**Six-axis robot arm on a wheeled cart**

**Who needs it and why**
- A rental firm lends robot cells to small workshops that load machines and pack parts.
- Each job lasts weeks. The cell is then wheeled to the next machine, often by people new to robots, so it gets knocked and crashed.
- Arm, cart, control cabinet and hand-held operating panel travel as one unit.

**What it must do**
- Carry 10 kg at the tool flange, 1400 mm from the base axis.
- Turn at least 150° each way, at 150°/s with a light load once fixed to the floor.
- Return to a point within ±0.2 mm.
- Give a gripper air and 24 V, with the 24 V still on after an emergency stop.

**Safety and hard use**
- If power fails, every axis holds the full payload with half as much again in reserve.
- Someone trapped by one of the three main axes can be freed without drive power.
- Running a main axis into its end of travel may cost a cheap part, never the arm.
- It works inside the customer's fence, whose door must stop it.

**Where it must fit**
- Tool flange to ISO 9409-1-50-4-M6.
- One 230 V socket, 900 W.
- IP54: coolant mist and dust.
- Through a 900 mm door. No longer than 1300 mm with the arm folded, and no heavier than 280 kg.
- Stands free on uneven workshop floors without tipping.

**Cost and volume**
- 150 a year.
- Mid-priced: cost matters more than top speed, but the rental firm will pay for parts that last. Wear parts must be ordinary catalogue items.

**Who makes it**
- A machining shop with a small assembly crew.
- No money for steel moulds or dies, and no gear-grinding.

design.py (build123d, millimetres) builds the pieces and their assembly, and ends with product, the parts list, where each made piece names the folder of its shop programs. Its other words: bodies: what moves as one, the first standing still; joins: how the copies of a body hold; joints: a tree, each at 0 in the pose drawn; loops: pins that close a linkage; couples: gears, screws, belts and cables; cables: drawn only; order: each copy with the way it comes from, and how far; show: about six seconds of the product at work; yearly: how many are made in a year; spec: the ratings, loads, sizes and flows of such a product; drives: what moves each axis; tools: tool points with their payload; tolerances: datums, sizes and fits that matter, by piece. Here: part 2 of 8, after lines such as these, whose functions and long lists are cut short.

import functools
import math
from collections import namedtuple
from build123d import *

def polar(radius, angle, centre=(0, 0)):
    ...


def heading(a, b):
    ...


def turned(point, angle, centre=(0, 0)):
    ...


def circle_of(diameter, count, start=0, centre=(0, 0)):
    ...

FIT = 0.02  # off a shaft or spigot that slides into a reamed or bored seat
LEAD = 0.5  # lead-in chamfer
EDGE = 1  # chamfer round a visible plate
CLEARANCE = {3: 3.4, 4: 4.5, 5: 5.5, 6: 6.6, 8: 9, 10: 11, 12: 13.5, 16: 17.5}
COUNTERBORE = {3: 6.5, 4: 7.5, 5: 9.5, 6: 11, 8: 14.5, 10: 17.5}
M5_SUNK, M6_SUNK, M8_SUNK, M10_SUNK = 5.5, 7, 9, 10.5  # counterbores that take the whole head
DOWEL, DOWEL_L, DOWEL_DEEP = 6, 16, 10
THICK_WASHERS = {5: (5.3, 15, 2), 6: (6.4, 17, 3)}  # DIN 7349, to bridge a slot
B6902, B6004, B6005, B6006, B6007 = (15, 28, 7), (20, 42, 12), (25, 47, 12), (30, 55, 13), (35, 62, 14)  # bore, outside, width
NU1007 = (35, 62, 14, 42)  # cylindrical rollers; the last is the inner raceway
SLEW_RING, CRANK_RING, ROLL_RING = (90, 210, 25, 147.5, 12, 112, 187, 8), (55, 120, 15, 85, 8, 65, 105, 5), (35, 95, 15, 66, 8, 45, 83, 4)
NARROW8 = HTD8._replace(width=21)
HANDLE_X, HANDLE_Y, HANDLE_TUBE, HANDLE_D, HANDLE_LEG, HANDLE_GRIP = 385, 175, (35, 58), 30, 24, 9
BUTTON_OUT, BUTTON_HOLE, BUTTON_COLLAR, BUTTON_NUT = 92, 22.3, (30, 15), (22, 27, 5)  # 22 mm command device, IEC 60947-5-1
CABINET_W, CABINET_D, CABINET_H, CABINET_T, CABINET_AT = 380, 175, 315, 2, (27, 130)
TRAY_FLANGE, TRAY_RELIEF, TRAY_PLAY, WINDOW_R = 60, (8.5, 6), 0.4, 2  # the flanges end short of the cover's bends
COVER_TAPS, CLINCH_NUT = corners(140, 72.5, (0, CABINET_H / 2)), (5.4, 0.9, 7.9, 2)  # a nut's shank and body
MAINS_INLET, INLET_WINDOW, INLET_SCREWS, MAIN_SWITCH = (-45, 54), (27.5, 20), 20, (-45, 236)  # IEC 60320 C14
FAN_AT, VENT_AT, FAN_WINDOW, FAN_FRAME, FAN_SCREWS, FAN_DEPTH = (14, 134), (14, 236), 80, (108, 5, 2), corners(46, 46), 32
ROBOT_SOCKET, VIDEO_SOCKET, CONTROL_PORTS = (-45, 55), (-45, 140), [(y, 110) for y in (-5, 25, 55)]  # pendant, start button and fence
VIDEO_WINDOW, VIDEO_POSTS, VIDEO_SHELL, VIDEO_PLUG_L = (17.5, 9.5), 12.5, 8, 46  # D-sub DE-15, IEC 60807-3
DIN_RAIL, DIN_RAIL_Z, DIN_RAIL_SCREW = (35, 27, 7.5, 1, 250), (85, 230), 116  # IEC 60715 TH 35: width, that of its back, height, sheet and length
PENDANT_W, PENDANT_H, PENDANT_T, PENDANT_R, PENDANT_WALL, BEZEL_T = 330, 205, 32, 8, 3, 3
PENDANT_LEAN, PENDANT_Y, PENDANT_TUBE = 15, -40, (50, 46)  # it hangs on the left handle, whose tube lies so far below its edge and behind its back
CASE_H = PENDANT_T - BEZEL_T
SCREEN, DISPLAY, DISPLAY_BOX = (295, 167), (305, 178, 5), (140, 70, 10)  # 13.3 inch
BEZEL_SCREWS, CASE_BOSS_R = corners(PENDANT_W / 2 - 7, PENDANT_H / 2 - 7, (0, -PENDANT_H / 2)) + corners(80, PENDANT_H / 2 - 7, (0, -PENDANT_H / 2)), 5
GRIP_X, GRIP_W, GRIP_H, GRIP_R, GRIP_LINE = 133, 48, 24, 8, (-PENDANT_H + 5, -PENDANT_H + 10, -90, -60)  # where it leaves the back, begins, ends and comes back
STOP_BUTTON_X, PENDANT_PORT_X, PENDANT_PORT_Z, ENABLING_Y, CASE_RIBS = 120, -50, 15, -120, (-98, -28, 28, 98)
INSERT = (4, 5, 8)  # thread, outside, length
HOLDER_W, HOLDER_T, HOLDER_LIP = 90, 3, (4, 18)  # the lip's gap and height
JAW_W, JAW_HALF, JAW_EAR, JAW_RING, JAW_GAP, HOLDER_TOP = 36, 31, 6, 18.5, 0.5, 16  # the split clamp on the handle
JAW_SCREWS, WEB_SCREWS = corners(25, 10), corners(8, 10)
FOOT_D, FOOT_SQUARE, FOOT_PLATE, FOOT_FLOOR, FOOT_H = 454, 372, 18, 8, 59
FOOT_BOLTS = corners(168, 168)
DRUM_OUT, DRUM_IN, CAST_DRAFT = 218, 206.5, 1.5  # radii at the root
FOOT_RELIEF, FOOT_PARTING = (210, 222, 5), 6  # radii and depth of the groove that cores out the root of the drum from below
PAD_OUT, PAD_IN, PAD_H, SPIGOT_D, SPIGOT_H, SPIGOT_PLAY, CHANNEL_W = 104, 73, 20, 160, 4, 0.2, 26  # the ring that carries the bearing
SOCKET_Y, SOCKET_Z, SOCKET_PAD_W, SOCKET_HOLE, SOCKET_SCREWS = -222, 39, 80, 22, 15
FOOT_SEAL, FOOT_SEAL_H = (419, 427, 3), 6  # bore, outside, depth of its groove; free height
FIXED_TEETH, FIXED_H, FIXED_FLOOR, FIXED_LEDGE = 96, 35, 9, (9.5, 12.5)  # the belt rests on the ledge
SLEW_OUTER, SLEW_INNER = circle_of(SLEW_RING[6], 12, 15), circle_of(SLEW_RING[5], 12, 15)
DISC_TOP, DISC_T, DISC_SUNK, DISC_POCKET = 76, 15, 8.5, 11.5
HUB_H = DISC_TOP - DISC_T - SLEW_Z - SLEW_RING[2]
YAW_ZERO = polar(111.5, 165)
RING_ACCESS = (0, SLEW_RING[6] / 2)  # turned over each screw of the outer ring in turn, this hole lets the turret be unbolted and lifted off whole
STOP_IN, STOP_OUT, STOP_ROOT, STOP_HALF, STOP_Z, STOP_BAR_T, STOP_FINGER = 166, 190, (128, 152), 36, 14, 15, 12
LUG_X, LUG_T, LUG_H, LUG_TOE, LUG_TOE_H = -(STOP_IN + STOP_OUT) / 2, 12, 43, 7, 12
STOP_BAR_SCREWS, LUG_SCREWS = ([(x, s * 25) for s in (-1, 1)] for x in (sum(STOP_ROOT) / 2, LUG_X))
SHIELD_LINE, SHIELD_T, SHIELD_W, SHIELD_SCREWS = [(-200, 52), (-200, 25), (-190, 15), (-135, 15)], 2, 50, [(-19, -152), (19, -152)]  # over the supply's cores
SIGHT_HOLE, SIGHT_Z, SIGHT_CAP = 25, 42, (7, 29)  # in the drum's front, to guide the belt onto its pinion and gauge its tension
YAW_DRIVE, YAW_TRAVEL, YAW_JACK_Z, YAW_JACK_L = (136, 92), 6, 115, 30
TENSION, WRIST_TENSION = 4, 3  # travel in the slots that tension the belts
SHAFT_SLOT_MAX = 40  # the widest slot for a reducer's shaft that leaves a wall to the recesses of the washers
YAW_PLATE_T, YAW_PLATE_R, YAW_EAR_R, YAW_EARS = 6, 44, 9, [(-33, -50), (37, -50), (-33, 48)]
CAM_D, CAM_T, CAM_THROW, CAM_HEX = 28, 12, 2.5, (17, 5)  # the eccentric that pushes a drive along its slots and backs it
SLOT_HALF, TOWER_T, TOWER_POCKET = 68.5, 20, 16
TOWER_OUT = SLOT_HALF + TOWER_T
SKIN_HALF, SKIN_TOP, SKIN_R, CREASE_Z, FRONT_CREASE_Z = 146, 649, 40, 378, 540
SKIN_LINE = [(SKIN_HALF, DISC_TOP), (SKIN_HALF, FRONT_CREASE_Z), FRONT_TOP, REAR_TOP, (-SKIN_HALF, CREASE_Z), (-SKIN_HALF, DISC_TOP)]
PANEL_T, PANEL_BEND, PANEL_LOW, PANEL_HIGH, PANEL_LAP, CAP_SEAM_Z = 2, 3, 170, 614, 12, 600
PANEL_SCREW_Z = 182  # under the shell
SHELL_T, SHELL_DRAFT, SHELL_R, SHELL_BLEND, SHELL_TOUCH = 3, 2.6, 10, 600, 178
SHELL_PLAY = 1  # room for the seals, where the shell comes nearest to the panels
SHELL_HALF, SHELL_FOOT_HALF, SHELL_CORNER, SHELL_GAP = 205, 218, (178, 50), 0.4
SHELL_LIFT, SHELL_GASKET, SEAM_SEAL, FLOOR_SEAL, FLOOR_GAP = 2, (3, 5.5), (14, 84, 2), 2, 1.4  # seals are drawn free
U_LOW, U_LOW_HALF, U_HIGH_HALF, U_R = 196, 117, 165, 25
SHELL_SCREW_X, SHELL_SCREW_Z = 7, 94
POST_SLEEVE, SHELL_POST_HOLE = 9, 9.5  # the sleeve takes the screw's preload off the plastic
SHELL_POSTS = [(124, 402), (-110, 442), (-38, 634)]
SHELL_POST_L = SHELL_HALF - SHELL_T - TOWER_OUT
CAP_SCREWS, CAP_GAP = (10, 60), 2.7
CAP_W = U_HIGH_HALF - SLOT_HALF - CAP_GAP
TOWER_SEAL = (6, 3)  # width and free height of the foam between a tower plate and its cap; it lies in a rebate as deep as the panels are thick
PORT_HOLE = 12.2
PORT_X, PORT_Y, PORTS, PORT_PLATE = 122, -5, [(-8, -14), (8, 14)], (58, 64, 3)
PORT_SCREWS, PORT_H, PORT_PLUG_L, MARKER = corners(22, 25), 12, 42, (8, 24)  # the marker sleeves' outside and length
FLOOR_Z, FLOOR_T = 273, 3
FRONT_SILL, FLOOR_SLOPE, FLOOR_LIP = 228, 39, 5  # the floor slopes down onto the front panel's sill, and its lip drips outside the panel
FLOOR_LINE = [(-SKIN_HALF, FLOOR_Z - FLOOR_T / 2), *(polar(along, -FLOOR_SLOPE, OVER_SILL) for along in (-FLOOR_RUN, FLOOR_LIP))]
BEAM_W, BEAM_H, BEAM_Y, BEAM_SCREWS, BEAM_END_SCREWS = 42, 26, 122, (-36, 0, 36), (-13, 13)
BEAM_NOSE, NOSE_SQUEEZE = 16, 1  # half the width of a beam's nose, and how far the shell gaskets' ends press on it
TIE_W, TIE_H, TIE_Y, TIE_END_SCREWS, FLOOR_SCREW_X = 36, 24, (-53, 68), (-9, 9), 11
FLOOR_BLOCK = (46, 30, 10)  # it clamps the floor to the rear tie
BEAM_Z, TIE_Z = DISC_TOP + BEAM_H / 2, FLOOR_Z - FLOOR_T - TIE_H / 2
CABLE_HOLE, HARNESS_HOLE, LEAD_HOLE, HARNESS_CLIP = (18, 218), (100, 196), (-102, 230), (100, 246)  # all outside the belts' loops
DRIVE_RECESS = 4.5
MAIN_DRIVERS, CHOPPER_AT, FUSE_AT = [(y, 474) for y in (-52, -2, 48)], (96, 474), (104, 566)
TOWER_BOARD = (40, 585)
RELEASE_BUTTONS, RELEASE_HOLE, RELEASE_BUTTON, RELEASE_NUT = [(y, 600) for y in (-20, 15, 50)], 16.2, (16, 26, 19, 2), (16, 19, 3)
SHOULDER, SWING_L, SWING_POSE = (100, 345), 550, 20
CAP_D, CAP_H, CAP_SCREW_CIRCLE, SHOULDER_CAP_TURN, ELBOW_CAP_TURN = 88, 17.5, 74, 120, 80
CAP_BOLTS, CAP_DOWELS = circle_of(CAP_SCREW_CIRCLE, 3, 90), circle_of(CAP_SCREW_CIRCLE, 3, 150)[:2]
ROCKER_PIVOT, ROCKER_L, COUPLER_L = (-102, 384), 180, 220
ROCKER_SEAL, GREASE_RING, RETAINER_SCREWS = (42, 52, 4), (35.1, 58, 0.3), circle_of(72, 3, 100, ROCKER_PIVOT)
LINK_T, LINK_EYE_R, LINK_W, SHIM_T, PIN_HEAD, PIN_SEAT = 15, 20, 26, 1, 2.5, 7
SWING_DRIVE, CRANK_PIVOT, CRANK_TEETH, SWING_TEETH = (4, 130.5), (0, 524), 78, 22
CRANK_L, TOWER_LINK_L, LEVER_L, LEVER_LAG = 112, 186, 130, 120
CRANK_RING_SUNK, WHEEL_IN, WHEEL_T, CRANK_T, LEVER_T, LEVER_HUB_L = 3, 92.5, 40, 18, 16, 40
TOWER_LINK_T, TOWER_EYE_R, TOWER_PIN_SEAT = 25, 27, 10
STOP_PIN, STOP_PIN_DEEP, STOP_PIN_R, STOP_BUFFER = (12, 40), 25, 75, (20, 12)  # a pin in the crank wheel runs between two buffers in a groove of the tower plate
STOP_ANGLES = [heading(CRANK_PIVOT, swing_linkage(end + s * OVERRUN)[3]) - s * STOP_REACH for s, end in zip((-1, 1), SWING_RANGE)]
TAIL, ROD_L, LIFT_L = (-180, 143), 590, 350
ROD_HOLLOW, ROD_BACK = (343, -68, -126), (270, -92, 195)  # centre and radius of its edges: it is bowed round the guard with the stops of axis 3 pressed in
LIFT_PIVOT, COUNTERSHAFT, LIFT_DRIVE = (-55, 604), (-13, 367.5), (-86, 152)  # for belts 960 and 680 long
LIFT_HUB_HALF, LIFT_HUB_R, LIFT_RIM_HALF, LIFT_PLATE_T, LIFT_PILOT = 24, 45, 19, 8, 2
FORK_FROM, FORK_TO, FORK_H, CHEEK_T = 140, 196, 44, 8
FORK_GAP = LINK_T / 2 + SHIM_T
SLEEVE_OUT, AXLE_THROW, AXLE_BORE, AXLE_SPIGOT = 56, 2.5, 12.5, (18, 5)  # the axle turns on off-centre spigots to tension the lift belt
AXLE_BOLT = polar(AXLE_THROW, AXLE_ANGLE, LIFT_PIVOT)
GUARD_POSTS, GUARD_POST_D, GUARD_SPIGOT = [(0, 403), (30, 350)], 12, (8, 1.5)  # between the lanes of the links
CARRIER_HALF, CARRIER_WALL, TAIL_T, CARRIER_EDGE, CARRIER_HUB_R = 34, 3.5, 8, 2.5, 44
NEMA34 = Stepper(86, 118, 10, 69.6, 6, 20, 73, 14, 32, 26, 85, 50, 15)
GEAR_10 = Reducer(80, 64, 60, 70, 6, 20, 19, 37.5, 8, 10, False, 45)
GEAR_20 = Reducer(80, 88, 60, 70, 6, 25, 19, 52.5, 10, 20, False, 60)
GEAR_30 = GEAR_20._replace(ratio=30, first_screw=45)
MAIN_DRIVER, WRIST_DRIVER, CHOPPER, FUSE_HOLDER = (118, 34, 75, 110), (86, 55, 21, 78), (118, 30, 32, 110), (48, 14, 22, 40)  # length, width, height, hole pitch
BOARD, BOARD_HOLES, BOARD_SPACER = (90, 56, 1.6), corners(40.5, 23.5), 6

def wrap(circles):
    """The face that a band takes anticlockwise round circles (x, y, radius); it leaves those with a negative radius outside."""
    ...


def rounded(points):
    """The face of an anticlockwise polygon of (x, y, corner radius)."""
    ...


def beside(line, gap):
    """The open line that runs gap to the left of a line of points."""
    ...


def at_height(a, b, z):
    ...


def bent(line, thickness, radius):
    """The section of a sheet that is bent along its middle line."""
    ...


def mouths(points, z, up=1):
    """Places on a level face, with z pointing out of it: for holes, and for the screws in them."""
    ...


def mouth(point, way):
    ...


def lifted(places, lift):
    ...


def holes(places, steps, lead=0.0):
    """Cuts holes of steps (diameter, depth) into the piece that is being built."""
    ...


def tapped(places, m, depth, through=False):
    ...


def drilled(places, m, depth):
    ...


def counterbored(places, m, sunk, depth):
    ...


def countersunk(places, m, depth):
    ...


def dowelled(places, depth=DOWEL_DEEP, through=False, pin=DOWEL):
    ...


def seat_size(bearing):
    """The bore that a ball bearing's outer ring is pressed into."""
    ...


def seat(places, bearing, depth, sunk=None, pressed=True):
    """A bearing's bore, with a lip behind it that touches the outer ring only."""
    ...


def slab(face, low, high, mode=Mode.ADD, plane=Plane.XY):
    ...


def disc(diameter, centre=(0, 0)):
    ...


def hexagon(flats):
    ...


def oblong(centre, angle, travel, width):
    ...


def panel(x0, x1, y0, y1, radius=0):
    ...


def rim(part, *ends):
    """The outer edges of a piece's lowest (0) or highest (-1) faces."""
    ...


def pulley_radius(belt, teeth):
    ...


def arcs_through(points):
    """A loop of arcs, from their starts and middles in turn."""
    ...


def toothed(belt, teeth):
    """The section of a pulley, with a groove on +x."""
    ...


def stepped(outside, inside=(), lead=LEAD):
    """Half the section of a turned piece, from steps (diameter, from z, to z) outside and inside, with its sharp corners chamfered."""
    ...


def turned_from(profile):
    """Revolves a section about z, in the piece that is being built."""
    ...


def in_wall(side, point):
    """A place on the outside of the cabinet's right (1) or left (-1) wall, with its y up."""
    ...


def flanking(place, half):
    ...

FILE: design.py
def window(place, width, height, radius=WINDOW_R):
    return place * panel(-width / 2, width / 2, -height / 2, height / 2, radius)


INLET_SEAT, SWITCH_SEAT, FAN_SEATS = in_wall(1, MAINS_INLET), in_wall(1, MAIN_SWITCH), [in_wall(1, FAN_AT), in_wall(-1, VENT_AT)]
ROBOT_SEAT, VIDEO_SEAT, CONTROL_SEATS = in_wall(-1, ROBOT_SOCKET), in_wall(-1, VIDEO_SOCKET), [in_wall(-1, point) for point in CONTROL_PORTS]
ROBOT_SOCKET_HOLES, FAN_HOLES = [ROBOT_SEAT * Pos(0, s * SOCKET_SCREWS) for s in (-1, 1)], [at * Pos(*point) for at in FAN_SEATS for point in FAN_SCREWS]
COVER_HOLES = [mouth((x, -CABINET_D / 2, z), (0, -1, 0)) for x, z in COVER_TAPS]
DIN_RAIL_HOLES = [mouth((s * DIN_RAIL_SCREW, CABINET_D / 2, z), (0, 1, 0)) for z in DIN_RAIL_Z for s in (-1, 1)]
TRAY_HOLES = [(lifted(COVER_HOLES, -CABINET_T), CLINCH_NUT[0]), (FAN_HOLES + DIN_RAIL_HOLES, CLEARANCE[4]), ([SWITCH_SEAT], BUTTON_HOLE), ([ROBOT_SEAT], SOCKET_HOLE), (CONTROL_SEATS, PORT_HOLE),
              (ROBOT_SOCKET_HOLES + flanking(INLET_SEAT, INLET_SCREWS) + flanking(VIDEO_SEAT, VIDEO_POSTS), CLEARANCE[3])]
TRAY_WINDOWS = [(INLET_SEAT, INLET_WINDOW), (VIDEO_SEAT, VIDEO_WINDOW), *((at, (FAN_WINDOW, FAN_WINDOW)) for at in FAN_SEATS)]
TRAY_SIDE = [(CABINET_W / 2 - TRAY_FLANGE, 1.5 * CABINET_T - CABINET_D / 2), ((CABINET_W - CABINET_T) / 2, 1.5 * CABINET_T - CABINET_D / 2), ((CABINET_W - CABINET_T) / 2, (CABINET_D - CABINET_T) / 2)]
TRAY_LINE, TRAY_TOP = TRAY_SIDE + [(-x, y) for x, y in TRAY_SIDE[::-1]], CABINET_H - CABINET_T - TRAY_PLAY
COVER_LINE = beside([(CABINET_D / 2, CABINET_H), (-CABINET_D / 2, CABINET_H), (-CABINET_D / 2, 0), (CABINET_D / 2, 0)], CABINET_T / 2)


def make_cabinet_tray():
    """The far wall and both side walls, which carry everything; it stands on the cover's floor."""
    with BuildPart() as tray:
        slab(bent(TRAY_LINE, CABINET_T, CABINET_T), CABINET_T, TRAY_TOP)
        for low, high in ((0, TRAY_RELIEF[1]), (CABINET_H - TRAY_RELIEF[1], CABINET_H)):
            slab(panel(-CABINET_W, CABINET_W, -CABINET_D, TRAY_RELIEF[0] - CABINET_D / 2), low, high, Mode.SUBTRACT)
        for places, diameter in TRAY_HOLES:
            holes(places, [(diameter, CABINET_T)])
        for place, sizes in TRAY_WINDOWS:
            extrude(window(place, *sizes), amount=-CABINET_T, dir=Plane(place).z_dir, mode=Mode.SUBTRACT)
    return tray.part


def make_cabinet_cover():
    with BuildPart() as cover:
        slab(bent(COVER_LINE, CABINET_T, CABINET_T), -CABINET_W / 2, CABINET_W / 2, plane=Plane.YZ)
        drilled(COVER_HOLES, 4, CABINET_T)
    return cover.part


def on_edge(x):
    """A place on the pendant's upper edge."""
    return Location(Plane((x, 0, PENDANT_PORT_Z), x_dir=(1, 0, 0), z_dir=(0, 1, 0)))


STOP_SEAT, PENDANT_VIDEO, PENDANT_PORT, ENABLING_SEAT = on_edge(STOP_BUTTON_X), on_edge(0), on_edge(PENDANT_PORT_X), mouth((-GRIP_X, ENABLING_Y, -GRIP_H), (0, 0, -1))


def grip_form(wall=0.0):
    """A grip's outside, or with wall its hollow. It runs on into the case."""
    leaves, begins, ends, returns = GRIP_LINE
    foot, toe = (begins, -GRIP_H), (ends, -GRIP_H)
    line = beside([at_height(foot, (leaves, 0), GRIP_H), foot, toe, at_height(toe, (returns, 0), GRIP_H)], wall)
    with BuildPart() as form:
        slab(rounded([(*p, GRIP_R + 2 - wall) for p in line]), wall - GRIP_W / 2, GRIP_W / 2 - wall, plane=Plane.YZ)
        fillet([edge for face in form.faces().filter_by(Plane.YZ) for edge in face.edges()], GRIP_R - wall)
        split(bisect_by=Plane.XY.offset(max(wall, EDGE)), keep=Keep.BOTTOM)
    return form.part


def pendant_outline(inset=0):
    return panel(inset - PENDANT_W / 2, PENDANT_W / 2 - inset, inset - PENDANT_H, -inset, PENDANT_R - inset)


def make_pendant_case():
    """A tub with a hollow grip for each hand."""
    with BuildPart() as case:
        slab(pendant_outline(), 0, CASE_H)
        fillet(rim(case, 0), PENDANT_WALL + LEAD)
        with Locations((-GRIP_X, 0), (GRIP_X, 0)):
            add(grip_form())
        slab(pendant_outline(PENDANT_WALL), PENDANT_WALL, CASE_H, Mode.SUBTRACT)
        with Locations((-GRIP_X, 0), (GRIP_X, 0)):
            add(grip_form(PENDANT_WALL), mode=Mode.SUBTRACT)
        for point in BEZEL_SCREWS:
            slab(disc(2 * CASE_BOSS_R, point), PENDANT_WALL, CASE_H)
        for x in CASE_RIBS:
            slab(panel(x - 1, x + 1, PENDANT_WALL - PENDANT_H, -PENDANT_WALL), PENDANT_WALL, 10)
        holes(mouths(BEZEL_SCREWS, CASE_H), [(INSERT[1], INSERT[2] + 1)])
        holes([STOP_SEAT, ENABLING_SEAT], [(RELEASE_HOLE, PENDANT_WALL)])
        holes([PENDANT_PORT], [(PORT_HOLE, PENDANT_WALL)])
        drilled(flanking(PENDANT_VIDEO, VIDEO_POSTS), 3, PENDANT_WALL)
        extrude(window(PENDANT_VIDEO, *VIDEO_WINDOW), amount=PENDANT_WALL, dir=(0, -1, 0), mode=Mode.SUBTRACT)
    return case.part


def make_pendant_bezel():
    with BuildPart() as bezel:
        slab(pendant_outline() - window(Pos(0, -PENDANT_H / 2), *SCREEN), 0, BEZEL_T)
        chamfer(bezel.faces().sort_by(Axis.Z)[-1].edges(), LEAD)
        drilled(mouths(BEZEL_SCREWS, BEZEL_T), 4, BEZEL_T)
    return bezel.part


HOLDER_WEB, HOLDER_LEDGE = HOLDER_T / 2 - PENDANT_TUBE[1], PENDANT_TUBE[0] - PENDANT_H - HOLDER_T / 2
HOLDER_FRONT, HOLDER_BACK, JAW_FACE = HOLDER_WEB - HOLDER_T - PENDANT_T - HOLDER_LIP[0], HOLDER_WEB + HOLDER_T / 2, JAW_GAP / 2 + JAW_EAR
HOLDER_LINE = [(HOLDER_WEB, HOLDER_TOP), (HOLDER_WEB, HOLDER_LEDGE), (HOLDER_FRONT, HOLDER_LEDGE), (HOLDER_FRONT, HOLDER_LEDGE + HOLDER_LIP[1])]
HOLDER_HOLES, JAW_HOLES = [mouth((-PENDANT_TUBE[1], *point), (-1, 0, 0)) for point in WEB_SCREWS], [mouth((JAW_FACE, *point), (1, 0, 0)) for point in JAW_SCREWS]


def make_pendant_holder():
    """It hangs beside the handle's tube, which runs along z, and the pendant stands on its ledge."""
    with BuildPart() as holder:
        slab(bent(HOLDER_LINE, HOLDER_T, HOLDER_T), -HOLDER_W / 2, HOLDER_W / 2)
        countersunk(HOLDER_HOLES, 4, HOLDER_T)
    return holder.part


def make_holder_block():
    half = [(HOLDER_BACK, HOLDER_TOP, 0), (-30, HOLDER_TOP, 12), (-16, JAW_HALF, 8), (-JAW_GAP / 2, JAW_HALF, 0)]
    with BuildPart() as block:
        slab(rounded(half + [(x, -y, r) for x, y, r in half[::-1]]) - disc(HANDLE_D), -JAW_W / 2, JAW_W / 2)
        tapped(lifted(HOLDER_HOLES, -HOLDER_T), 4, 15)
        tapped(lifted(JAW_HOLES, -JAW_EAR - JAW_GAP), 4, 11)
    return block.part


def make_holder_jaw():
    """Four screws across the slit draw it to the block, and squeeze the tube."""
    with BuildPart() as jaw:
        with BuildSketch() as outline:
            add(disc(2 * JAW_RING) & panel(JAW_GAP / 2, JAW_HALF, -JAW_HALF, JAW_HALF))
            add(panel(JAW_GAP / 2, JAW_FACE, -JAW_HALF, JAW_HALF))
            fillet([v for v in outline.vertices() if abs(v.X - JAW_FACE) < FIT and abs(v.Y) < JAW_RING], 4.5)
            Circle(HANDLE_D / 2, mode=Mode.SUBTRACT)
        extrude(amount=JAW_W / 2, both=True)
        countersunk(JAW_HOLES, 4, JAW_EAR)
    return jaw.part


# ---------------------------------------------------------------- foot and turret frame


def stop_pad():
    return panel(STOP_ROOT[0] - 2, STOP_ROOT[1] + 2, -STOP_HALF - 2, STOP_HALF + 2, 8)


def foot_casting(stock=0.0):
    """The foot as it leaves the sand, with stock on the faces that are milled."""
    slope = math.tan(math.radians(CAST_DRAFT))
    top, pad, square = FOOT_H + stock, PAD_H + SPIGOT_H + stock, FOOT_SQUARE / 2
    with BuildPart() as casting:
        with BuildSketch(Plane.XY.offset(FOOT_PARTING)) as plate:
            Circle(FOOT_D / 2)
            RectangleRounded(2 * square, 2 * square, 16)
            fillet([v for v in plate.vertices() if abs(math.hypot(v.X, v.Y) - FOOT_D / 2) < 0.01], 30)
        extrude(amount=FOOT_PLATE - FOOT_PARTING, taper=CAST_DRAFT)
        extrude(plate.sketch, amount=-FOOT_PARTING - stock, taper=CAST_DRAFT)
        drum = [(DRUM_IN - 5, FOOT_FLOOR, 0), (DRUM_OUT + 5, FOOT_FLOOR, 0), (DRUM_OUT + 5, FOOT_PLATE, 0), (DRUM_OUT, FOOT_PLATE, 4),
                (DRUM_OUT - slope * (top - FOOT_PLATE), top, 0), (DRUM_IN - 5, top, 0)]
        revolve(Plane.XZ * rounded(drum), Axis.Z)
        with BuildSketch(Plane.XY.offset(FOOT_PLATE - 1)):
            add(rounded([(-SOCKET_PAD_W / 2 + 10, SOCKET_Y - 2.5, 10), (SOCKET_PAD_W / 2 - 10, SOCKET_Y - 2.5, 10), (SOCKET_PAD_W / 2 + 16, 8 - DRUM_IN, 1), (-SOCKET_PAD_W / 2 - 16, 8 - DRUM_IN, 1)]))
        extrude(amount=top - FOOT_PLATE + 1, taper=CAST_DRAFT)
        room = [(PAD_OUT, FOOT_FLOOR, 4), (DRUM_IN, FOOT_FLOOR, 4), (DRUM_IN + slope * (top - FOOT_FLOOR), top, 0), (0, top, 0), (0, FOOT_FLOOR, 0),
                (PAD_IN, FOOT_FLOOR, 4), (PAD_IN + slope * (pad - FOOT_FLOOR), pad, 0), (PAD_OUT - slope * (pad - FOOT_FLOOR), pad, 0)]
        revolve(Plane.XZ * panel(PAD_IN - 6, PAD_OUT + 6, FOOT_FLOOR, pad), Axis.Z)
        revolve(Plane.XZ * rounded(room), Axis.Z, mode=Mode.SUBTRACT)
        near, far, deep = FOOT_RELIEF
        revolve(Plane.XZ * rounded([(near - slope * stock, -stock, 0), (far + slope * stock, -stock, 0), (far - slope * deep, deep, 3), (near + slope * deep, deep, 3)]), Axis.Z, mode=Mode.SUBTRACT)
        channel = [(-CHANNEL_W / 2, FOOT_FLOOR, 3), (CHANNEL_W / 2, FOOT_FLOOR, 3), (CHANNEL_W / 2 + 1, top, 0), (-CHANNEL_W / 2 - 1, top, 0)]
        slab(rounded(channel), PAD_IN - 15, PAD_OUT + 15, Mode.SUBTRACT, Plane.XZ)
        extrude(Plane.XY.offset(FOOT_FLOOR) * stop_pad(), amount=STOP_Z + stock - FOOT_FLOOR, taper=5 * CAST_DRAFT)
        fillet([edge for edge in casting.edges() if abs(edge.center().Z - FOOT_FLOOR) < FIT and math.dist(tuple(edge.center())[:2], STOP_BAR_SCREWS[0]) < 2 * STOP_HALF and edge.length < 2 * STOP_HALF], 3)
    return casting.part


FOOT_SOCKET = Pos(0, SOCKET_Y, SOCKET_Z) * Rot(90, 0, 0)
FOOT_SOCKET_TAPS = [FOOT_SOCKET * Pos(0, s * SOCKET_SCREWS) for s in (-1, 1)]
FOOT_SIGHT = mouth((0, DRUM_OUT, SIGHT_Z), (0, 1, 0))
SPOT_FACE = (26, 2)


def make_foot():
    with BuildPart() as foot:
        add(foot_casting())
        slab(disc(2 * PAD_OUT + 10) - disc(SPIGOT_D - SPIGOT_PLAY), PAD_H, FOOT_H, Mode.SUBTRACT)
        slab(disc(FOOT_SEAL[1]) - disc(FOOT_SEAL[0]), FOOT_H - FOOT_SEAL[2], FOOT_H, Mode.SUBTRACT)
        slab(panel(-SOCKET_PAD_W / 2 - 1, SOCKET_PAD_W / 2 + 1, SOCKET_Y - 8, SOCKET_Y), FOOT_PLATE, FOOT_H, Mode.SUBTRACT)
        holes(mouths(FOOT_BOLTS, FOOT_PLATE), [SPOT_FACE, (CLEARANCE[12], FOOT_PLATE)])
        tapped(mouths(SLEW_OUTER, PAD_H), 8, PAD_H, through=True)
        holes([FOOT_SOCKET], [(SOCKET_HOLE, -SOCKET_Y - DRUM_IN + 2)])
        tapped(FOOT_SOCKET_TAPS, 3, 6)
        tapped(mouths(STOP_BAR_SCREWS, STOP_Z), 10, STOP_Z, through=True)
        tapped(mouths(SHIELD_SCREWS, FOOT_FLOOR), 3, FOOT_FLOOR, through=True)
        holes([FOOT_SIGHT], [(SIGHT_HOLE, DRUM_OUT - DRUM_IN + 2)])
    return foot.part


def make_fixed_pulley(section=toothed):
    with BuildPart() as pulley:
        slab(disc(SLEW_RING[1] + 10), 0, FIXED_LEDGE[0])
        slab(disc(2 * pulley_radius(NARROW8, FIXED_TEETH) + 6), *FIXED_LEDGE)
        slab(section(NARROW8, FIXED_TEETH), FIXED_LEDGE[1], FIXED_H)
        holes(mouths([(0, 0)], FIXED_H), [(SLEW_RING[1] + 2, FIXED_H - FIXED_FLOOR - 5), (SLEW_RING[1] + SPIGOT_PLAY, FIXED_H - FIXED_FLOOR)], LEAD)
        holes(mouths([(0, 0)], 0, -1), [(SPIGOT_D, FIXED_FLOOR)], LEAD)
        drilled(mouths(SLEW_OUTER, FIXED_FLOOR), 8, FIXED_FLOOR)
        dowelled(mouths([YAW_ZERO], FIXED_H))
    return pulley.part


def make_stop_bar():
    (rear, front), finger = STOP_ROOT, STOP_FINGER / 2
    half = [(rear, -STOP_HALF, 6), (front, -STOP_HALF, 6), (front, -finger, 6.5), (STOP_OUT, -finger, 1)]
    with BuildPart() as bar:
        slab(rounded(half + [(x, -y, r) for x, y, r in half[::-1]]), 0, STOP_BAR_T)
        counterbored(mouths(STOP_BAR_SCREWS, STOP_BAR_T), 10, M10_SUNK, STOP_BAR_T)
    return bar.part


LUG_HOLES = [mouth((y, 0, 0), (0, 1, 0)) for _, y in LUG_SCREWS]


def make_stop_lug():
    """It hangs from y = 0, and z is radial."""
    half = [(LUG_TOE / 2, -LUG_H, 1), (LUG_TOE / 2, LUG_TOE_H + 1 - LUG_H, 6.5), (12, -LUG_T, 6.5), (STOP_HALF, -LUG_T, 1), (STOP_HALF, 0, 1)]
    with BuildPart() as lug:
        slab(rounded(half + [(-x, y, r) for x, y, r in half[::-1]]), (STOP_IN - STOP_OUT) / 2, (STOP_OUT - STOP_IN) / 2)
        drilled(LUG_HOLES, 10, LUG_T)
    return lug.part


SHIELD_HOLES = mouths(SHIELD_SCREWS, SHIELD_LINE[-1][1] + SHIELD_T / 2)


def make_cable_shield():
    """Keeps the supply's cores at the drum's wall and on its floor, out of the orbit of the yaw pinion and of the stop lug."""
    with BuildPart() as shield:
        slab(bent(SHIELD_LINE, SHIELD_T, SHIELD_T), -SHIELD_W / 2, SHIELD_W / 2, plane=Plane.YZ)
        drilled(SHIELD_HOLES, 3, SHIELD_T)
    return shield.part


SLEW_HUB = stepped([(SLEW_RING[0] - FIT, -5, 0), (134, 0, HUB_H), (SLEW_RING[0] - FIT, HUB_H, HUB_H + 5)], [(78, -5, HUB_H + 5)])


def make_slewing_hub():
    with BuildPart() as hub:
        turned_from(SLEW_HUB)
        drilled(mouths(SLEW_INNER, HUB_H), 8, HUB_H)
    return hub.part


def drive_slots(gear, centre, angle, travel, face, seat_z, back, screws=4):
    """Slots in which a reducer slides to tension its belt: it lies on face, and the thick washers under its screws on seat_z."""
    slab(oblong(centre, angle, travel, gear.pilot + 0.1), *sorted((face, face + math.copysign(3, back - face))), Mode.SUBTRACT)
    slab(oblong(centre, angle, travel, min(1.8 * gear.shaft, SHAFT_SLOT_MAX)), *sorted((face, back)), Mode.SUBTRACT)
    for point in circle_of(gear.circle, 4, gear.first_screw, centre)[:screws]:
        slab(oblong(point, angle, travel, CLEARANCE[gear.screw]), *sorted((face, back)), Mode.SUBTRACT)
        slab(oblong(point, angle, travel, THICK_WASHERS[gear.screw][1] + 0.5), *sorted((seat_z, back)), Mode.SUBTRACT)


DRIVE_GRIP = 8
BEAM_BOLTS = [(x, s * BEAM_Y) for s in (-1, 1) for x in BEAM_SCREWS]


SIDE_POCKET, END_POCKET = [(96, -42), (96, -186), (150, -142), (185, -96), (204, -42)], [(-86, 142), (86, 142), (86, 188), (0, 207), (-86, 188)]
DISC_POCKETS = [[(96, 20), *SIDE_POCKET[1:], (204, 20)], [(-x, -y) for x, y in SIDE_POCKET], [(-x, y) for x, y in SIDE_POCKET[::-1]], END_POCKET, [(-x, -y) for x, y in END_POCKET],
                [(-158, -34), (-96, -34), (-96, 18), (-158, 18)]]
YAW_BOLTS = [(YAW_DRIVE[0] + x, YAW_DRIVE[1] + y) for x, y in YAW_EARS]


def yaw_recess():
    a, b, c = YAW_BOLTS
    rounds = [(a, -1, YAW_EAR_R), (b, 1, YAW_EAR_R), (YAW_DRIVE, 1, YAW_PLATE_R), (c, 1, YAW_EAR_R), (c, -1, YAW_EAR_R), (YAW_DRIVE, -1, YAW_PLATE_R)]
    return wrap([(x + s * YAW_TRAVEL / 2, y, r + 0.5) for (x, y), s, r in rounds])


def make_yaw_plate():
    """Carries the drive of axis 1. A jack screw in the tower plate pushes it out to tension its belt, and it is clamped from above."""
    a, b, c = ((*ear, YAW_EAR_R) for ear in YAW_BOLTS)
    with BuildPart() as plate:
        slab(wrap([a, b, (*YAW_DRIVE, YAW_PLATE_R), c, (*YAW_DRIVE, YAW_PLATE_R)]), -YAW_PLATE_T, 0)
        holes(mouths([YAW_DRIVE], 0), [(GEAR_10.pilot, 3), (1.8 * GEAR_10.shaft, YAW_PLATE_T)], LEAD)
        countersunk(mouths(circle_of(GEAR_10.circle, 4, GEAR_10.first_screw, YAW_DRIVE), -YAW_PLATE_T, -1), GEAR_10.screw, YAW_PLATE_T)
        for point in YAW_BOLTS:
            slab(oblong(point, 0, YAW_TRAVEL, CLEARANCE[8]), -YAW_PLATE_T, 0, Mode.SUBTRACT)
    return plate.part


def make_belt_cam():
    with BuildPart() as cam:
        slab(disc(CAM_D, (0, CAM_THROW)), 0, CAM_T)
        slab(hexagon(CAM_HEX[0]).translate((0, CAM_THROW / 2, 0)), CAM_T, CAM_T + CAM_HEX[1])
        tapped(mouths([(0, 0)], CAM_T + CAM_HEX[1]), 8, CAM_T + CAM_HEX[1], through=True)
    return cam.part

def cam_bolt(drive, wheel):
    """The cam's disc stands between drive and wheel, against the reducer."""
    way = heading(drive, wheel)
    return polar(CAM_THROW, way - 90, polar((GEAR_20.diameter + CAM_D) / 2, way, drive))


def make_turret_disc():
    with BuildPart() as plate:
        slab(disc(FOOT_D), -DISC_T, 0)
        chamfer(rim(plate, 0, -1), 2 * EDGE)
        for pocket in DISC_POCKETS:
            slab(rounded([(*p, 11) for p in pocket]), -DISC_T, DISC_POCKET - DISC_T, Mode.SUBTRACT)
        holes(mouths([(0, 0)], -DISC_T, -1), [(SLEW_RING[0], DISC_T)], LEAD)
        counterbored(mouths(SLEW_INNER, 0), 8, DISC_SUNK, DISC_T)
        holes(mouths([RING_ACCESS], 0), [(COUNTERBORE[8], DISC_T)])
        tapped(mouths(BEAM_BOLTS, 0), 8, DISC_T, through=True)
        slab(yaw_recess(), -YAW_PLATE_T, 0, Mode.SUBTRACT)
        slab(oblong(YAW_DRIVE, 0, YAW_TRAVEL, 62), -DISC_T, 0, Mode.SUBTRACT)  # the pinion passes
        tapped(mouths(YAW_BOLTS, -YAW_PLATE_T), 8, DISC_T - YAW_PLATE_T, through=True)
        tapped(mouths(LUG_SCREWS, -DISC_T, -1), 10, DISC_T, through=True)
        dowelled(mouths([YAW_ZERO], -DISC_T, -1), DISC_T, through=True)
    return plate.part


def shell_inside(x):
    """How far the shell's inside stands from the turret's middle, at the rear and the front."""
    return SKIN_HALF + SHELL_PLAY + (SHELL_TOUCH - x) * math.tan(math.radians(SHELL_DRAFT))


def shell_screw(side, end, gap=0):
    normal = Vector(side * math.sin(math.radians(SHELL_DRAFT)), end * math.cos(math.radians(SHELL_DRAFT)), 0)
    return mouth(Vector(side * SHELL_SCREW_X, end * shell_inside(SHELL_SCREW_X), SHELL_SCREW_Z) + normal * gap, normal)


def end_holes(spots):
    return [mouth((s * SLOT_HALF, y, 0), (s, 0, 0)) for s in (-1, 1) for y in spots]


BEAM_NOSE_TAPS = [Pos(0, -BEAM_Y, -BEAM_Z) * shell_screw(s, 1) for s in (-1, 1)]


def make_base_beam():
    x, y = SLOT_HALF, BEAM_W / 2
    with BuildPart() as beam:
        nose = [(BEAM_NOSE, y, 7), (BEAM_NOSE, shell_inside(BEAM_NOSE) - BEAM_Y, 2), (0, shell_inside(0) - BEAM_Y, 0), (-BEAM_NOSE, shell_inside(BEAM_NOSE) - BEAM_Y, 2), (-BEAM_NOSE, y, 7)]
        slab(rounded([(-x, -y, 0), (x, -y, 0), (x, y, 0), *nose, (-x, y, 0)]), -BEAM_H / 2, BEAM_H / 2)
        counterbored(mouths([(a, 0) for a in BEAM_SCREWS], BEAM_H / 2), 8, M8_SUNK, BEAM_H)
        tapped(end_holes(BEAM_END_SCREWS), 8, 17)
        dowelled(end_holes([0]))
        tapped(BEAM_NOSE_TAPS, 4, 10)
    return beam.part


def make_cross_tie():
    with BuildPart() as tie:
        Box(2 * SLOT_HALF, TIE_W, TIE_H)
        tapped(end_holes(TIE_END_SCREWS), 6, 14)
        tapped(mouths([(-FLOOR_SCREW_X, 0), (FLOOR_SCREW_X, 0)], TIE_H / 2), 5, 12)
    return tie.part


TOWER_BOLTS = [(s * BEAM_Y + y, BEAM_Z) for s in (-1, 1) for y in BEAM_END_SCREWS]
TOWER_DOWELS = [(s * BEAM_Y, BEAM_Z) for s in (-1, 1)]
TIE_BOLTS = [(a + y, TIE_Z) for a in TIE_Y for y in TIE_END_SCREWS]
DRIVER_SCREWS = [(y, z + s * MAIN_DRIVER[3] / 2) for y, z in MAIN_DRIVERS + [CHOPPER_AT] for s in (-1, 1)]
FUSE_SCREWS, YAW_JACK = [(FUSE_AT[0], FUSE_AT[1] + s * FUSE_HOLDER[3] / 2) for s in (-1, 1)], (YAW_DRIVE[1], YAW_JACK_Z)
BOARD_SCREWS = [(TOWER_BOARD[0] + a, TOWER_BOARD[1] + b) for a, b in BOARD_HOLES]
TOWER_POCKETS = {  # the right plate is solid under the drivers, and takes their heat; ribs in the left one carry the crank's ring
    1: [[(58, 128), (130, 128), (130, 296), (90, 296), (90, 246), (42, 246), (42, 196), (58, 176)],
        [(-134, 206), (-76, 206), (-76, 272), (-38, 272), (-38, 344), (-134, 344)],
        [(-122, 456), (-76, 456), (-76, 540), (-12, 540), (-12, 582), (-96, 582)], [(10, 540), (72, 540), (72, 630), (10, 630)], [(-24, 244), (34, 244), (34, 326), (-24, 326)]],
    -1: [[(56, 140), (130, 140), (130, 176), (78, 176), (78, 246), (44, 246), (44, 326), (-26, 326), (-26, 246), (-80, 246), (-80, 206), (56, 206)],
         [(-134, 252), (-76, 252), (-76, 276), (-38, 276), (-38, 344), (-134, 344)],
         [(96, 416), (134, 416), (134, 534), (110, 632), (-20, 632), (-20, 608), (62, 608), (94, 560), (94, 490), (72, 456)],
         [(-122, 456), (-74, 456), (-74, 582), (-96, 582)], [(90, 268), (134, 268), (134, 304), (90, 304)]],
}


def stop_groove():
    """An arc with round ends, in which the buffers lie."""
    (high, low), r = STOP_ANGLES, STOP_BUFFER[0] / 2
    along = lambda radius: [polar(radius, a, CRANK_PIVOT) for a in (low, (low + high) / 2, high)]
    ends = [polar(r, a + turn, polar(STOP_PIN_R, a, CRANK_PIVOT)) for a, turn in ((high, 90), (low, -90))]
    return Face(arcs_through([*along(STOP_PIN_R + r), ends[0], *along(STOP_PIN_R - r)[::-1], ends[1]]))


def cap_holes(centre, turn, z, through=False):
    """An encoder cap is screwed on, and centred by two dowels."""
    tapped(mouths([turned(p, turn, centre) for p in CAP_BOLTS], z), 4, z if through else 10, through)
    dowelled(mouths([turned(p, turn, centre) for p in CAP_DOWELS], z), z if through else DOWEL_DEEP, through)


def tower_edge_taps(side):
    z = side * TOWER_T / 2
    return [mouth((s * (SKIN_HALF - PANEL_T), PANEL_SCREW_Z, z), (s, 0, 0)) for s in (-1, 1)] + [mouth((y, SKIN_TOP, z), (0, 1, 0)) for y in CAP_SCREWS]


def make_tower_plate(side):
    """side: 1 right, -1 left. The wall of the slot lies on z = 0."""
    out, line = side * TOWER_T, beside(SKIN_LINE, PANEL_T)
    front, rear = at_height(line[1], line[2], SKIN_TOP), at_height(line[3], line[4], SKIN_TOP)
    gear, drive, wheel = (GEAR_20, LIFT_DRIVE, COUNTERSHAFT) if side > 0 else (GEAR_30, SWING_DRIVE, CRANK_PIVOT)
    (y, z), window = SWING_DRIVE if side > 0 else LIFT_DRIVE, NEMA34.side / 2 + 2
    inward = lambda depth: sorted((out, out - side * depth))
    with BuildPart() as plate:
        slab(rounded([(*line[0], 0), (*line[1], 6), (*front, SKIN_R), (*rear, SKIN_R), (*line[4], 6), (*line[5], 0)]), *sorted((0, out - side * TOWER_SEAL[0])))
        slab(rounded([(*p, r) for p, r in zip(line, (0, 6, SKIN_R - PANEL_T, SKIN_R - PANEL_T, 6, 0))]), *inward(TOWER_SEAL[0]))
        slab(panel(y - window, y + window, z - window - 30 * (side > 0), z + window, 6.5), *inward(TOWER_T), Mode.SUBTRACT)  # for the other tower's motor
        for pocket in TOWER_POCKETS[side]:
            slab(rounded([(*p, 11) for p in pocket]), *inward(TOWER_POCKET), Mode.SUBTRACT)
        slab(oblong(drive, heading(drive, wheel), TENSION, gear.diameter + 1), *sorted((0, side * DRIVE_RECESS)), Mode.SUBTRACT)
        drive_slots(gear, drive, heading(drive, wheel), TENSION, side * DRIVE_RECESS, side * (DRIVE_RECESS + DRIVE_GRIP), out)
        drilled(mouths([cam_bolt(drive, wheel)], out, side), 8, TOWER_T)
        seat(mouths([SHOULDER], out, side), B6007, TOWER_T)
        seat(mouths([COUNTERSHAFT], out, side), B6006, TOWER_T)
        counterbored(mouths(GUARD_POSTS, out, side), 6, M6_SUNK, TOWER_T)
        counterbored(mouths(TOWER_BOLTS, out, side), 8, M8_SUNK, TOWER_T)
        dowelled(mouths(TOWER_DOWELS, 0, -side))
        counterbored(mouths(TIE_BOLTS, out, side), 6, M6_SUNK, TOWER_T)
        tapped(mouths(SHELL_POSTS, out, side), 6, 12)
        tapped(tower_edge_taps(side), 4, 8)
        slab(wrap([(*AXLE_BOLT, AXLE_SPIGOT[0] / 2), (AXLE_BOLT[0], SKIN_TOP, AXLE_SPIGOT[0] / 2)]), *sorted((0, side * (AXLE_SPIGOT[1] + LEAD))), Mode.SUBTRACT)  # the lift axle drops in from above
        if side > 0:
            seat(mouths([ROCKER_PIVOT], out), B6007, TOWER_T)
            tapped(mouths(RETAINER_SCREWS, out), 5, 11)
            holes(mouths([CABLE_HOLE], out), [(28, TOWER_T)], EDGE)
            cap_holes(SHOULDER, SHOULDER_CAP_TURN, out)
            tapped(mouths(DRIVER_SCREWS, out), 4, 10)
            tapped(mouths(BOARD_SCREWS + FUSE_SCREWS, out), 3, 8)
            tapped(mouths([YAW_JACK], out), 8, TOWER_T, through=True)
            holes(mouths([AXLE_BOLT], out), [(AXLE_BORE, TOWER_T)])
        else:
            holes(mouths([HARNESS_HOLE, LEAD_HOLE, (YAW_JACK[0], YAW_JACK[1] + 6)], 0), [(22, TOWER_T)], EDGE)  # the third is for the jack screw's key
            holes(mouths([ROCKER_PIVOT], out, side), [(seat_size(NU1007), NU1007[2]), (ROCKER_SEAL[1], TOWER_T)], LEAD)
            tapped(mouths([AXLE_BOLT], out, side), 12, TOWER_T, through=True)
            holes(mouths([CRANK_PIVOT], out, side), [(CRANK_RING[1], CRANK_RING_SUNK), (CRANK_RING[3] + 7, TOWER_POCKET)], LEAD)
            tapped(mouths(circle_of(CRANK_RING[6], 8, 0, CRANK_PIVOT), out + CRANK_RING_SUNK, side), 5, 12)
            slab(stop_groove(), *inward(STOP_BUFFER[1]), Mode.SUBTRACT)
    return plate.part


# ---------------------------------------------------------------- turret covers


def shell_section(x, wall, low):
    gap = shell_inside(x) - SKIN_HALF + SHELL_T - wall
    radii = (0, 20 + gap, SKIN_R + gap, SKIN_R + gap, 20 + gap, 0)
    return rounded([(y, z if r else low, r) for (y, z), r in zip(beside(SKIN_LINE, -gap), radii)])


def shell_form(wall=0.0, start=0.0, low=DISC_TOP - 30, draft=0.0):
    """The right shell's outside, or with wall its inside, from x = start. It runs on below the shell, to an end with this draft."""
    def section(x):
        return Plane.YZ.offset(x) * shell_section(x, wall, low + x * math.tan(math.radians(draft)))

    def facet(*points):
        a, b, c = map(Vector, points)
        normal = (b - a).cross(c - a).normalized()
        normal *= math.copysign(1, normal.X)
        split(bisect_by=Plane(a - normal * wall, z_dir=normal), keep=Keep.BOTTOM)

    with BuildPart() as form:
        loft([section(start), section(SHELL_FOOT_HALF + 10)], ruled=True)
        side = [(SHELL_HALF + 40, low), (SHELL_HALF + 40, SKIN_TOP + 40), *beside([(SHELL_HALF, SKIN_TOP + 40), (SHELL_HALF, CREASE_Z), at_height((SHELL_HALF, CREASE_Z), (SHELL_FOOT_HALF, DISC_TOP), low - 10)], -wall)]
        slab(rounded([(*p, r) for p, r in zip(side, (0, 0, 0, SHELL_BLEND + wall, 0))]), -200, 200, Mode.SUBTRACT, Plane.XZ)
        fillet([e for e in form.edges() if min(v.X for v in e.vertices()) > SHELL_TOUCH and e.center().Z > DISC_TOP and (abs(e.center().Y) > 1 or e.center().Z > FRONT_CREASE_Z)], SHELL_R - wall)
        for s in (-1, 1):
            facet((SHELL_CORNER[0], s * (SKIN_HALF + SHELL_T), DISC_TOP), (SHELL_FOOT_HALF, s * SHELL_CORNER[1], DISC_TOP), (SHELL_HALF, s * (SKIN_HALF - 4), CREASE_Z - 10))
        facets = [f for f in form.faces().filter_by(GeomType.PLANE) if 0.2 < abs(f.normal_at().Y) < f.normal_at().X]
        fillet([e for f in facets for e in f.edges() if e.bounding_box().size.Z > 1], SHELL_R / 2 - wall)
    return form.part


def shell_cutout():
    """The opening that the black panels and the cap fill, seen from the rear."""
    top = SKIN_TOP + 20
    return [(-10, U_LOW, 0), (U_LOW_HALF, U_LOW, U_R), (U_HIGH_HALF, CAP_SEAM_Z + 15, 0), (U_HIGH_HALF, top, 0), (-10, top, 0)]


SHELL_POST_HOLES = [mouth((SHELL_HALF, y, z), (1, 0, 0)) for y, z in SHELL_POSTS]
SHELL_LOW_HOLES = [shell_screw(1, end, SHELL_T) for end in (-1, 1)]
RELEASE_HOLES = [mouth((SHELL_HALF, y, z), (1, 0, 0)) for y, z in RELEASE_BUTTONS]


@functools.cache
def make_shell():
    """What the two shells share, drawn for the right one."""
    with BuildPart() as shell:
        add(shell_form(0, SHELL_GAP))
        add(shell_form(SHELL_T, -5, DISC_TOP - 31), mode=Mode.SUBTRACT)
        split(bisect_by=Plane.XY.offset(DISC_TOP + SHELL_LIFT))
        slab(rounded(shell_cutout()), -200, 200, Mode.SUBTRACT, Plane.XZ)
        holes(SHELL_POST_HOLES, [(SHELL_POST_HOLE, SHELL_T + 1)])
        drilled([place * Pos(0, 0, 1) for place in SHELL_LOW_HOLES], 4, SHELL_T + 2)
    return shell.part


def make_right_shell():
    with BuildPart() as shell:
        add(make_shell())
        holes(RELEASE_HOLES, [(RELEASE_HOLE, SHELL_T + 1)])
    return shell.part


def make_left_shell():
    return mirror(make_shell(), Plane.YZ)


def make_shell_gasket():
    """Under the right shell's edge, from one base beam's nose to the other's; it is wider where the shell's corners overhang the disc."""
    (thickness, width), end, edge = SHELL_GASKET, BEAM_NOSE - NOSE_SQUEEZE, lambda x: shell_inside(x) + SHELL_T
    outer = [(end, edge(end), 0), (SHELL_CORNER[0], edge(SHELL_CORNER[0]), 8), (SHELL_FOOT_HALF, SHELL_CORNER[1], 8)]
    inner = [(end, edge(end) - width, 0), (140, edge(140) - width, 8), (182, 116, 8), (SHELL_FOOT_HALF - width, SHELL_CORNER[1] - 2, 8)]
    flipped = lambda points: [(x, -y, r) for x, y, r in points]
    with BuildPart() as gasket:
        slab(rounded(flipped(outer) + outer[::-1] + inner + flipped(inner[::-1])), 0, thickness)
    return gasket.part


POST_STUD = [(6, -10, -2), (4.5, -2, 0)]
SHELL_POST = stepped([*POST_STUD, (14, 0, SHELL_POST_L), (POST_SLEEVE, SHELL_POST_L, SHELL_POST_L + SHELL_T)])
POST_BAR_HOLE = mouth((7, 0, SHELL_POST_L - 20), (1, 0, 0))  # for the bar that tightens it


def make_shell_post():
    with BuildPart() as post:
        turned_from(SHELL_POST)
        tapped(mouths([(0, 0)], SHELL_POST_L + SHELL_T), 6, 13)
        holes([POST_BAR_HOLE], [(4, 14)])
    return post.part


def panel_line(end):
    """Middle line of the front (1) or rear (-1) panel, from the bottom up."""
    low, crease, top = beside(SKIN_LINE, PANEL_T / 2)[::end][:3]
    return [(low[0], PANEL_LOW), crease, at_height(crease, top, PANEL_HIGH)]


def panel_outline(end):
    """The panel as seen from the rear."""
    sill, top = FLOOR_Z - FLOOR_T if end < 0 else FRONT_SILL, PANEL_HIGH + 2
    low, high = (at_height(*shell_cutout()[1:3], z)[0] + PANEL_LAP for z in (PANEL_LOW, top))
    return [(-low, PANEL_LOW), (low, PANEL_LOW), (high, top), (SLOT_HALF, top), (SLOT_HALF, sill), (-SLOT_HALF, sill), (-SLOT_HALF, top), (-high, top)]


def panel_screws(end):
    return [mouth((s * (SLOT_HALF + TOWER_T / 2), end * SKIN_HALF, PANEL_SCREW_Z), (0, end, 0)) for s in (-1, 1)]


def make_panel(end):
    with BuildPart() as sheet:
        slab(bent(panel_line(end), PANEL_T, PANEL_BEND), -SHELL_HALF, SHELL_HALF, plane=Plane.YZ)
        slab(rounded([(*p, 0) for p in panel_outline(end)]), -200, 200, Mode.INTERSECT, Plane.XZ)
        drilled(panel_screws(end), 4, PANEL_T)
    return sheet.part


def cap_line():
    line = beside(SKIN_LINE, -PANEL_T / 2)
    return [at_height(line[3], line[4], CAP_SEAM_Z), line[3], line[2], at_height(line[1], line[2], CAP_SEAM_Z)]


def cap_screws(side):
    return mouths([(side * (SLOT_HALF + TOWER_T / 2), y) for y in CAP_SCREWS], SKIN_TOP + PANEL_T)


PORT_PLATE_SCREWS, CAP_PORT_D = [(PORT_X + x, PORT_Y + y) for x, y in PORT_SCREWS], 20
CAP_PORT_HOLES, CAP_PLATE_HOLES = mouths([(PORT_X + x, PORT_Y + y) for x, y in PORTS], SKIN_TOP + PANEL_T), mouths(PORT_PLATE_SCREWS, SKIN_TOP + PANEL_T)


def make_tower_cap(side):
    with BuildPart() as cap:
        slab(bent(cap_line(), PANEL_T, SKIN_R), *sorted((side * SLOT_HALF, side * (SLOT_HALF + CAP_W))), plane=Plane.YZ)
        drilled(cap_screws(side), 4, PANEL_T)
        if side > 0:
            holes(CAP_PORT_HOLES, [(CAP_PORT_D, PANEL_T)])
            drilled(CAP_PLATE_HOLES, 3, PANEL_T)
    return cap.part


def make_port_plate():
    length, width, thickness = PORT_PLATE
    with BuildPart() as plate:
        slab(panel(-length / 2, length / 2, -width / 2, width / 2, 5), 0, thickness)
        holes(mouths(PORTS, thickness), [(PORT_HOLE, thickness)])
        tapped(mouths(PORT_SCREWS, thickness), 3, thickness, through=True)
    return plate.part


FLOOR_SCREWS = [(s * FLOOR_SCREW_X, y) for y in TIE_Y for s in (-1, 1)]
FLOOR_HALF, FLOOR_BEND = SLOT_HALF - FLOOR_GAP, 4


def make_slot_floor():
    with BuildPart() as floor:
        slab(bent(FLOOR_LINE, FLOOR_T, FLOOR_BEND), -FLOOR_HALF, FLOOR_HALF, plane=Plane.YZ)
        drilled(mouths(FLOOR_SCREWS, FLOOR_Z), 5, FLOOR_T)
    return floor.part


def make_floor_block():
    width, length, height = FLOOR_BLOCK
    with BuildPart() as block:
        slab(panel(-width / 2, width / 2, -length / 2, length / 2, 3), 0, height)
        chamfer(rim(block, -1), EDGE)
        counterbored(mouths([(-FLOOR_SCREW_X, 0), (FLOOR_SCREW_X, 0)], height), 5, M5_SUNK, height)
    return block.part


# ---------------------------------------------------------------- links, pins and shafts


def make_link(length, bearing=B6902, thickness=LINK_T, eye=LINK_EYE_R, width=LINK_W, bow=()):
    """A rod with two bearings in each eye: straight and waisted, or with its two edges led round the circles of bow."""
    blend = 2 * eye
    run = math.sqrt((eye + blend) ** 2 - (width / 2 + blend) ** 2) + 1

    def edge(s):
        return [bow[s > 0]] if bow else [(x, s * (width / 2 + blend), -blend) for x in (run, length - run)]

    with BuildPart() as link:
        slab(wrap([(0, 0, eye), *edge(-1), (length, 0, eye), *edge(1)[::-1]]), -thickness / 2, thickness / 2)
        chamfer(rim(link, 0, -1), EDGE)
        for side in (-1, 1):
            seat(mouths([(0, 0), (length, 0)], side * thickness / 2, side), bearing, thickness)
    return link.part


def make_coupler():
    return make_link(COUPLER_L)


def make_rod():
    return make_link(ROD_L, bow=(ROD_HOLLOW, ROD_BACK))


def make_tower_link():
    return make_link(TOWER_LINK_L, B6004, TOWER_LINK_T, TOWER_EYE_R, 28)


def pin_seat(point, z, side, bore, sunk, m, thickness):
    """A pin's blind seat, and the countersunk screw that draws it in from behind."""
    holes(mouths([point], z, side), [(bore, sunk)], LEAD)
    countersunk(mouths([point], z - side * thickness, -side), m, thickness)


def pin_sizes(bearing, grip, m):
    """Section, length and thread of a pivot pin whose head lies on z = 0."""
    return stepped([(bearing[0] - FIT, LEAD - grip, 0), (bearing[0] + 5, 0, PIN_HEAD)]), grip - LEAD, m


COUPLER_PIN, TOWER_PIN = pin_sizes(B6902, LINK_T + SHIM_T + PIN_SEAT, 6), pin_sizes(B6004, TOWER_LINK_T + SHIM_T + TOWER_PIN_SEAT, 8)
FORK_PIN, TAIL_END_PIN = pin_sizes(B6902, 2 * (FORK_GAP + CHEEK_T), 6), pin_sizes(B6902, 2 * (CARRIER_HALF - PIN_HEAD), 6)


def make_pin(sizes):
    section, length, m = sizes
    with BuildPart() as pin:
        turned_from(section)
        tapped(mouths([(0, 0)], -length, -1), m, 2 * m + 1)
    return pin.part


BEARING_IN = TOWER_OUT - B6007[2]
COUNTER_BEARING_IN = TOWER_OUT - B6006[2]
LIFT_BEARING_IN = LIFT_HUB_HALF + LIFT_PILOT - B6005[2]
